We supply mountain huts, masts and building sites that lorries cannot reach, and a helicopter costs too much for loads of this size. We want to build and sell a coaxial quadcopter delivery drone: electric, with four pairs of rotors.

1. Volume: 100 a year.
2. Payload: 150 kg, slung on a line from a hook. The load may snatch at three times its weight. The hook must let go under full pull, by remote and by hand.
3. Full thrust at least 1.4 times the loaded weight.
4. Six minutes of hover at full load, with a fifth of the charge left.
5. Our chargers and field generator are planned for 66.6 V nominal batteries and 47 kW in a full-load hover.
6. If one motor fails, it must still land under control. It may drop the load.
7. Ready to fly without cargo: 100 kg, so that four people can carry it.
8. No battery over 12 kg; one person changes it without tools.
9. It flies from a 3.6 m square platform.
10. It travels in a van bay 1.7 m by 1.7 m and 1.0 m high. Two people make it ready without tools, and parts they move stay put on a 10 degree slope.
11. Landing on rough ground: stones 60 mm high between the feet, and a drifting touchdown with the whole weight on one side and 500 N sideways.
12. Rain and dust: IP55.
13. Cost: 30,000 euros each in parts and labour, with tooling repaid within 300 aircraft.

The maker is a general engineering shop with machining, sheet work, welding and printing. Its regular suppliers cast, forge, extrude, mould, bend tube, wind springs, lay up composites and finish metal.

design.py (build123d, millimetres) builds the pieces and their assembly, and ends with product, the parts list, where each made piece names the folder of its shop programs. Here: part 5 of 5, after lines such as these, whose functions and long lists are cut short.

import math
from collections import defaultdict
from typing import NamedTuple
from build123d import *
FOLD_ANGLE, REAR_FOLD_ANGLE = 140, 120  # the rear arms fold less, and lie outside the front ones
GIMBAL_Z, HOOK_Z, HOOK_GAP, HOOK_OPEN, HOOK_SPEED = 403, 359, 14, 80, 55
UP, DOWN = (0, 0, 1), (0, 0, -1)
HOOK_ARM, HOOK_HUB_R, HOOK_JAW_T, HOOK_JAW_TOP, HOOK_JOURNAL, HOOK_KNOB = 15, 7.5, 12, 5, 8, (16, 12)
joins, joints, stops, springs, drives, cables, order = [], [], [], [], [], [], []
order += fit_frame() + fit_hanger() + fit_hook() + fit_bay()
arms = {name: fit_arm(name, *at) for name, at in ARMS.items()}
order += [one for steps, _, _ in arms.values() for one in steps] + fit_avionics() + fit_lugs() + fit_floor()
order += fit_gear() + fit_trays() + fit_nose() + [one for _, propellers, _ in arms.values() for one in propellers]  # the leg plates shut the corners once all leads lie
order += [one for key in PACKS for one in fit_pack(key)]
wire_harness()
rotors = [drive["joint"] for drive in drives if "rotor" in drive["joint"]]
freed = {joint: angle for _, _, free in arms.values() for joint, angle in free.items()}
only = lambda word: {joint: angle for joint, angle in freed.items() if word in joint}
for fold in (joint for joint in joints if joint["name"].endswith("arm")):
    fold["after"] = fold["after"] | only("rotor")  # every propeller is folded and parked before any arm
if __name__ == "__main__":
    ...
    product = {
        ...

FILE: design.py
        "joins": joins,  # every screw without a locknut or a ratchet is fitted with threadlocker
        "joints": joints,
        "stops": stops,
        "springs": springs,
        "drives": drives,
        "tools": [{"on": "Hook jaw-1", "at": [0, 0, HOOK_Z + HOOK_JAW_TOP], "payload_kg": 150}],
        "carries": [{"on": ["Hook jaw-1"], "newtons": 1470}],
        # Main rail, 66.6 V (75.6 V full), 710 A in hover, 1,600 A for seconds: four packs in parallel, each through its own manager (fuse, switch),
        #   plug, socket and a pair of 25 mm2 leads to the two busbars. A pack gives 400 A of it, or 533 A with one pack lost; its
        #   manager and plug bear 600 A for 30 s, its cells 560 A. No current runs in the frame, its bushes or its pins.
        # Each motor, 89 A in hover (5.9 of its 7 kW), 200 A for seconds: a 150 A fuse on the plus bar, a pair of 16 mm2 leads to its speed controller
        #   (220 A peak), three 10 mm2 phase leads to its stator. A short blows that fuse within 20 ms, before a pack opens, and costs one motor.
        #   The motors have no brakes or encoders.
        # Two thin feeds, fused at the busbars with 5 A, supply the power board; either is enough. Each has a 5 V and a 12 V regulator, 1 A, each behind
        #   a fuse and surge clamp of its own. The 5 V go to the flight controller's two inputs, and no 5 V leaves the nose.
        # 12 V rail, from both regulators through diodes: radio and RTK receiver (0.35 A, a plug of its own with doubled pins and cores; a coax to each of the
        #   two satellite and two link antennas), and the load cell (0.03 A, own resettable fuse, a lead under the bay). Only these two have six-way plugs.
        # Hook solenoid and gearmotor, 0.9 A, 1.4 A peak: on the main rail behind their own 2 A fuse on the board, a lead under the bay.
        # Throttle: a PWM line of its own to each speed controller, in the arm's signal lead. One CAN bus brings the controllers' telemetry, a second serves
        #   packs, hook and load cell; both run at 250 kbit/s, which bears their 2 m branches, and are terminated on the board.
        # Stop: the remote stop ends the throttle pulses, and a controller without pulses stops its motor, so a broken lead or a hung flight controller
        #   stops it too. No wire can switch the packs off in flight; the plugs isolate them.
        "cables": cables,
        "order": order,
        "show": [
            {"move": {**{rotor: 1440 + freed[rotor] for rotor in rotors}, "hook": HOOK_OPEN}, "seconds": 2, "steady": True},
            {"move": {**only("blade"), **only("catch")}, "seconds": 0.7},
            {"move": only("lever"), "seconds": 0.3},
            {"move": {"front left arm": FOLD_ANGLE, "front right arm": FOLD_ANGLE}, "seconds": 1.4},
            {"move": {"rear left arm": REAR_FOLD_ANGLE, "rear right arm": REAR_FOLD_ANGLE}, "seconds": 1.2},
        ],
        # IP55 comes from each live part: packs, plugs and terminals are sealed, controllers potted, busbars and lugs lacquered behind their cover, the board
        #   lacquered, and its plugs sealed with silicone once they are in. Frame and nose shed rain and drain.
        "spec": {"grams": 100000, "volts": 66.6, "watts": 47000, "ip": 55, "loads": [{"on": "Pod bracket-1", "newtons": 1050, "way": UP}]},  # a pod's full thrust
    }
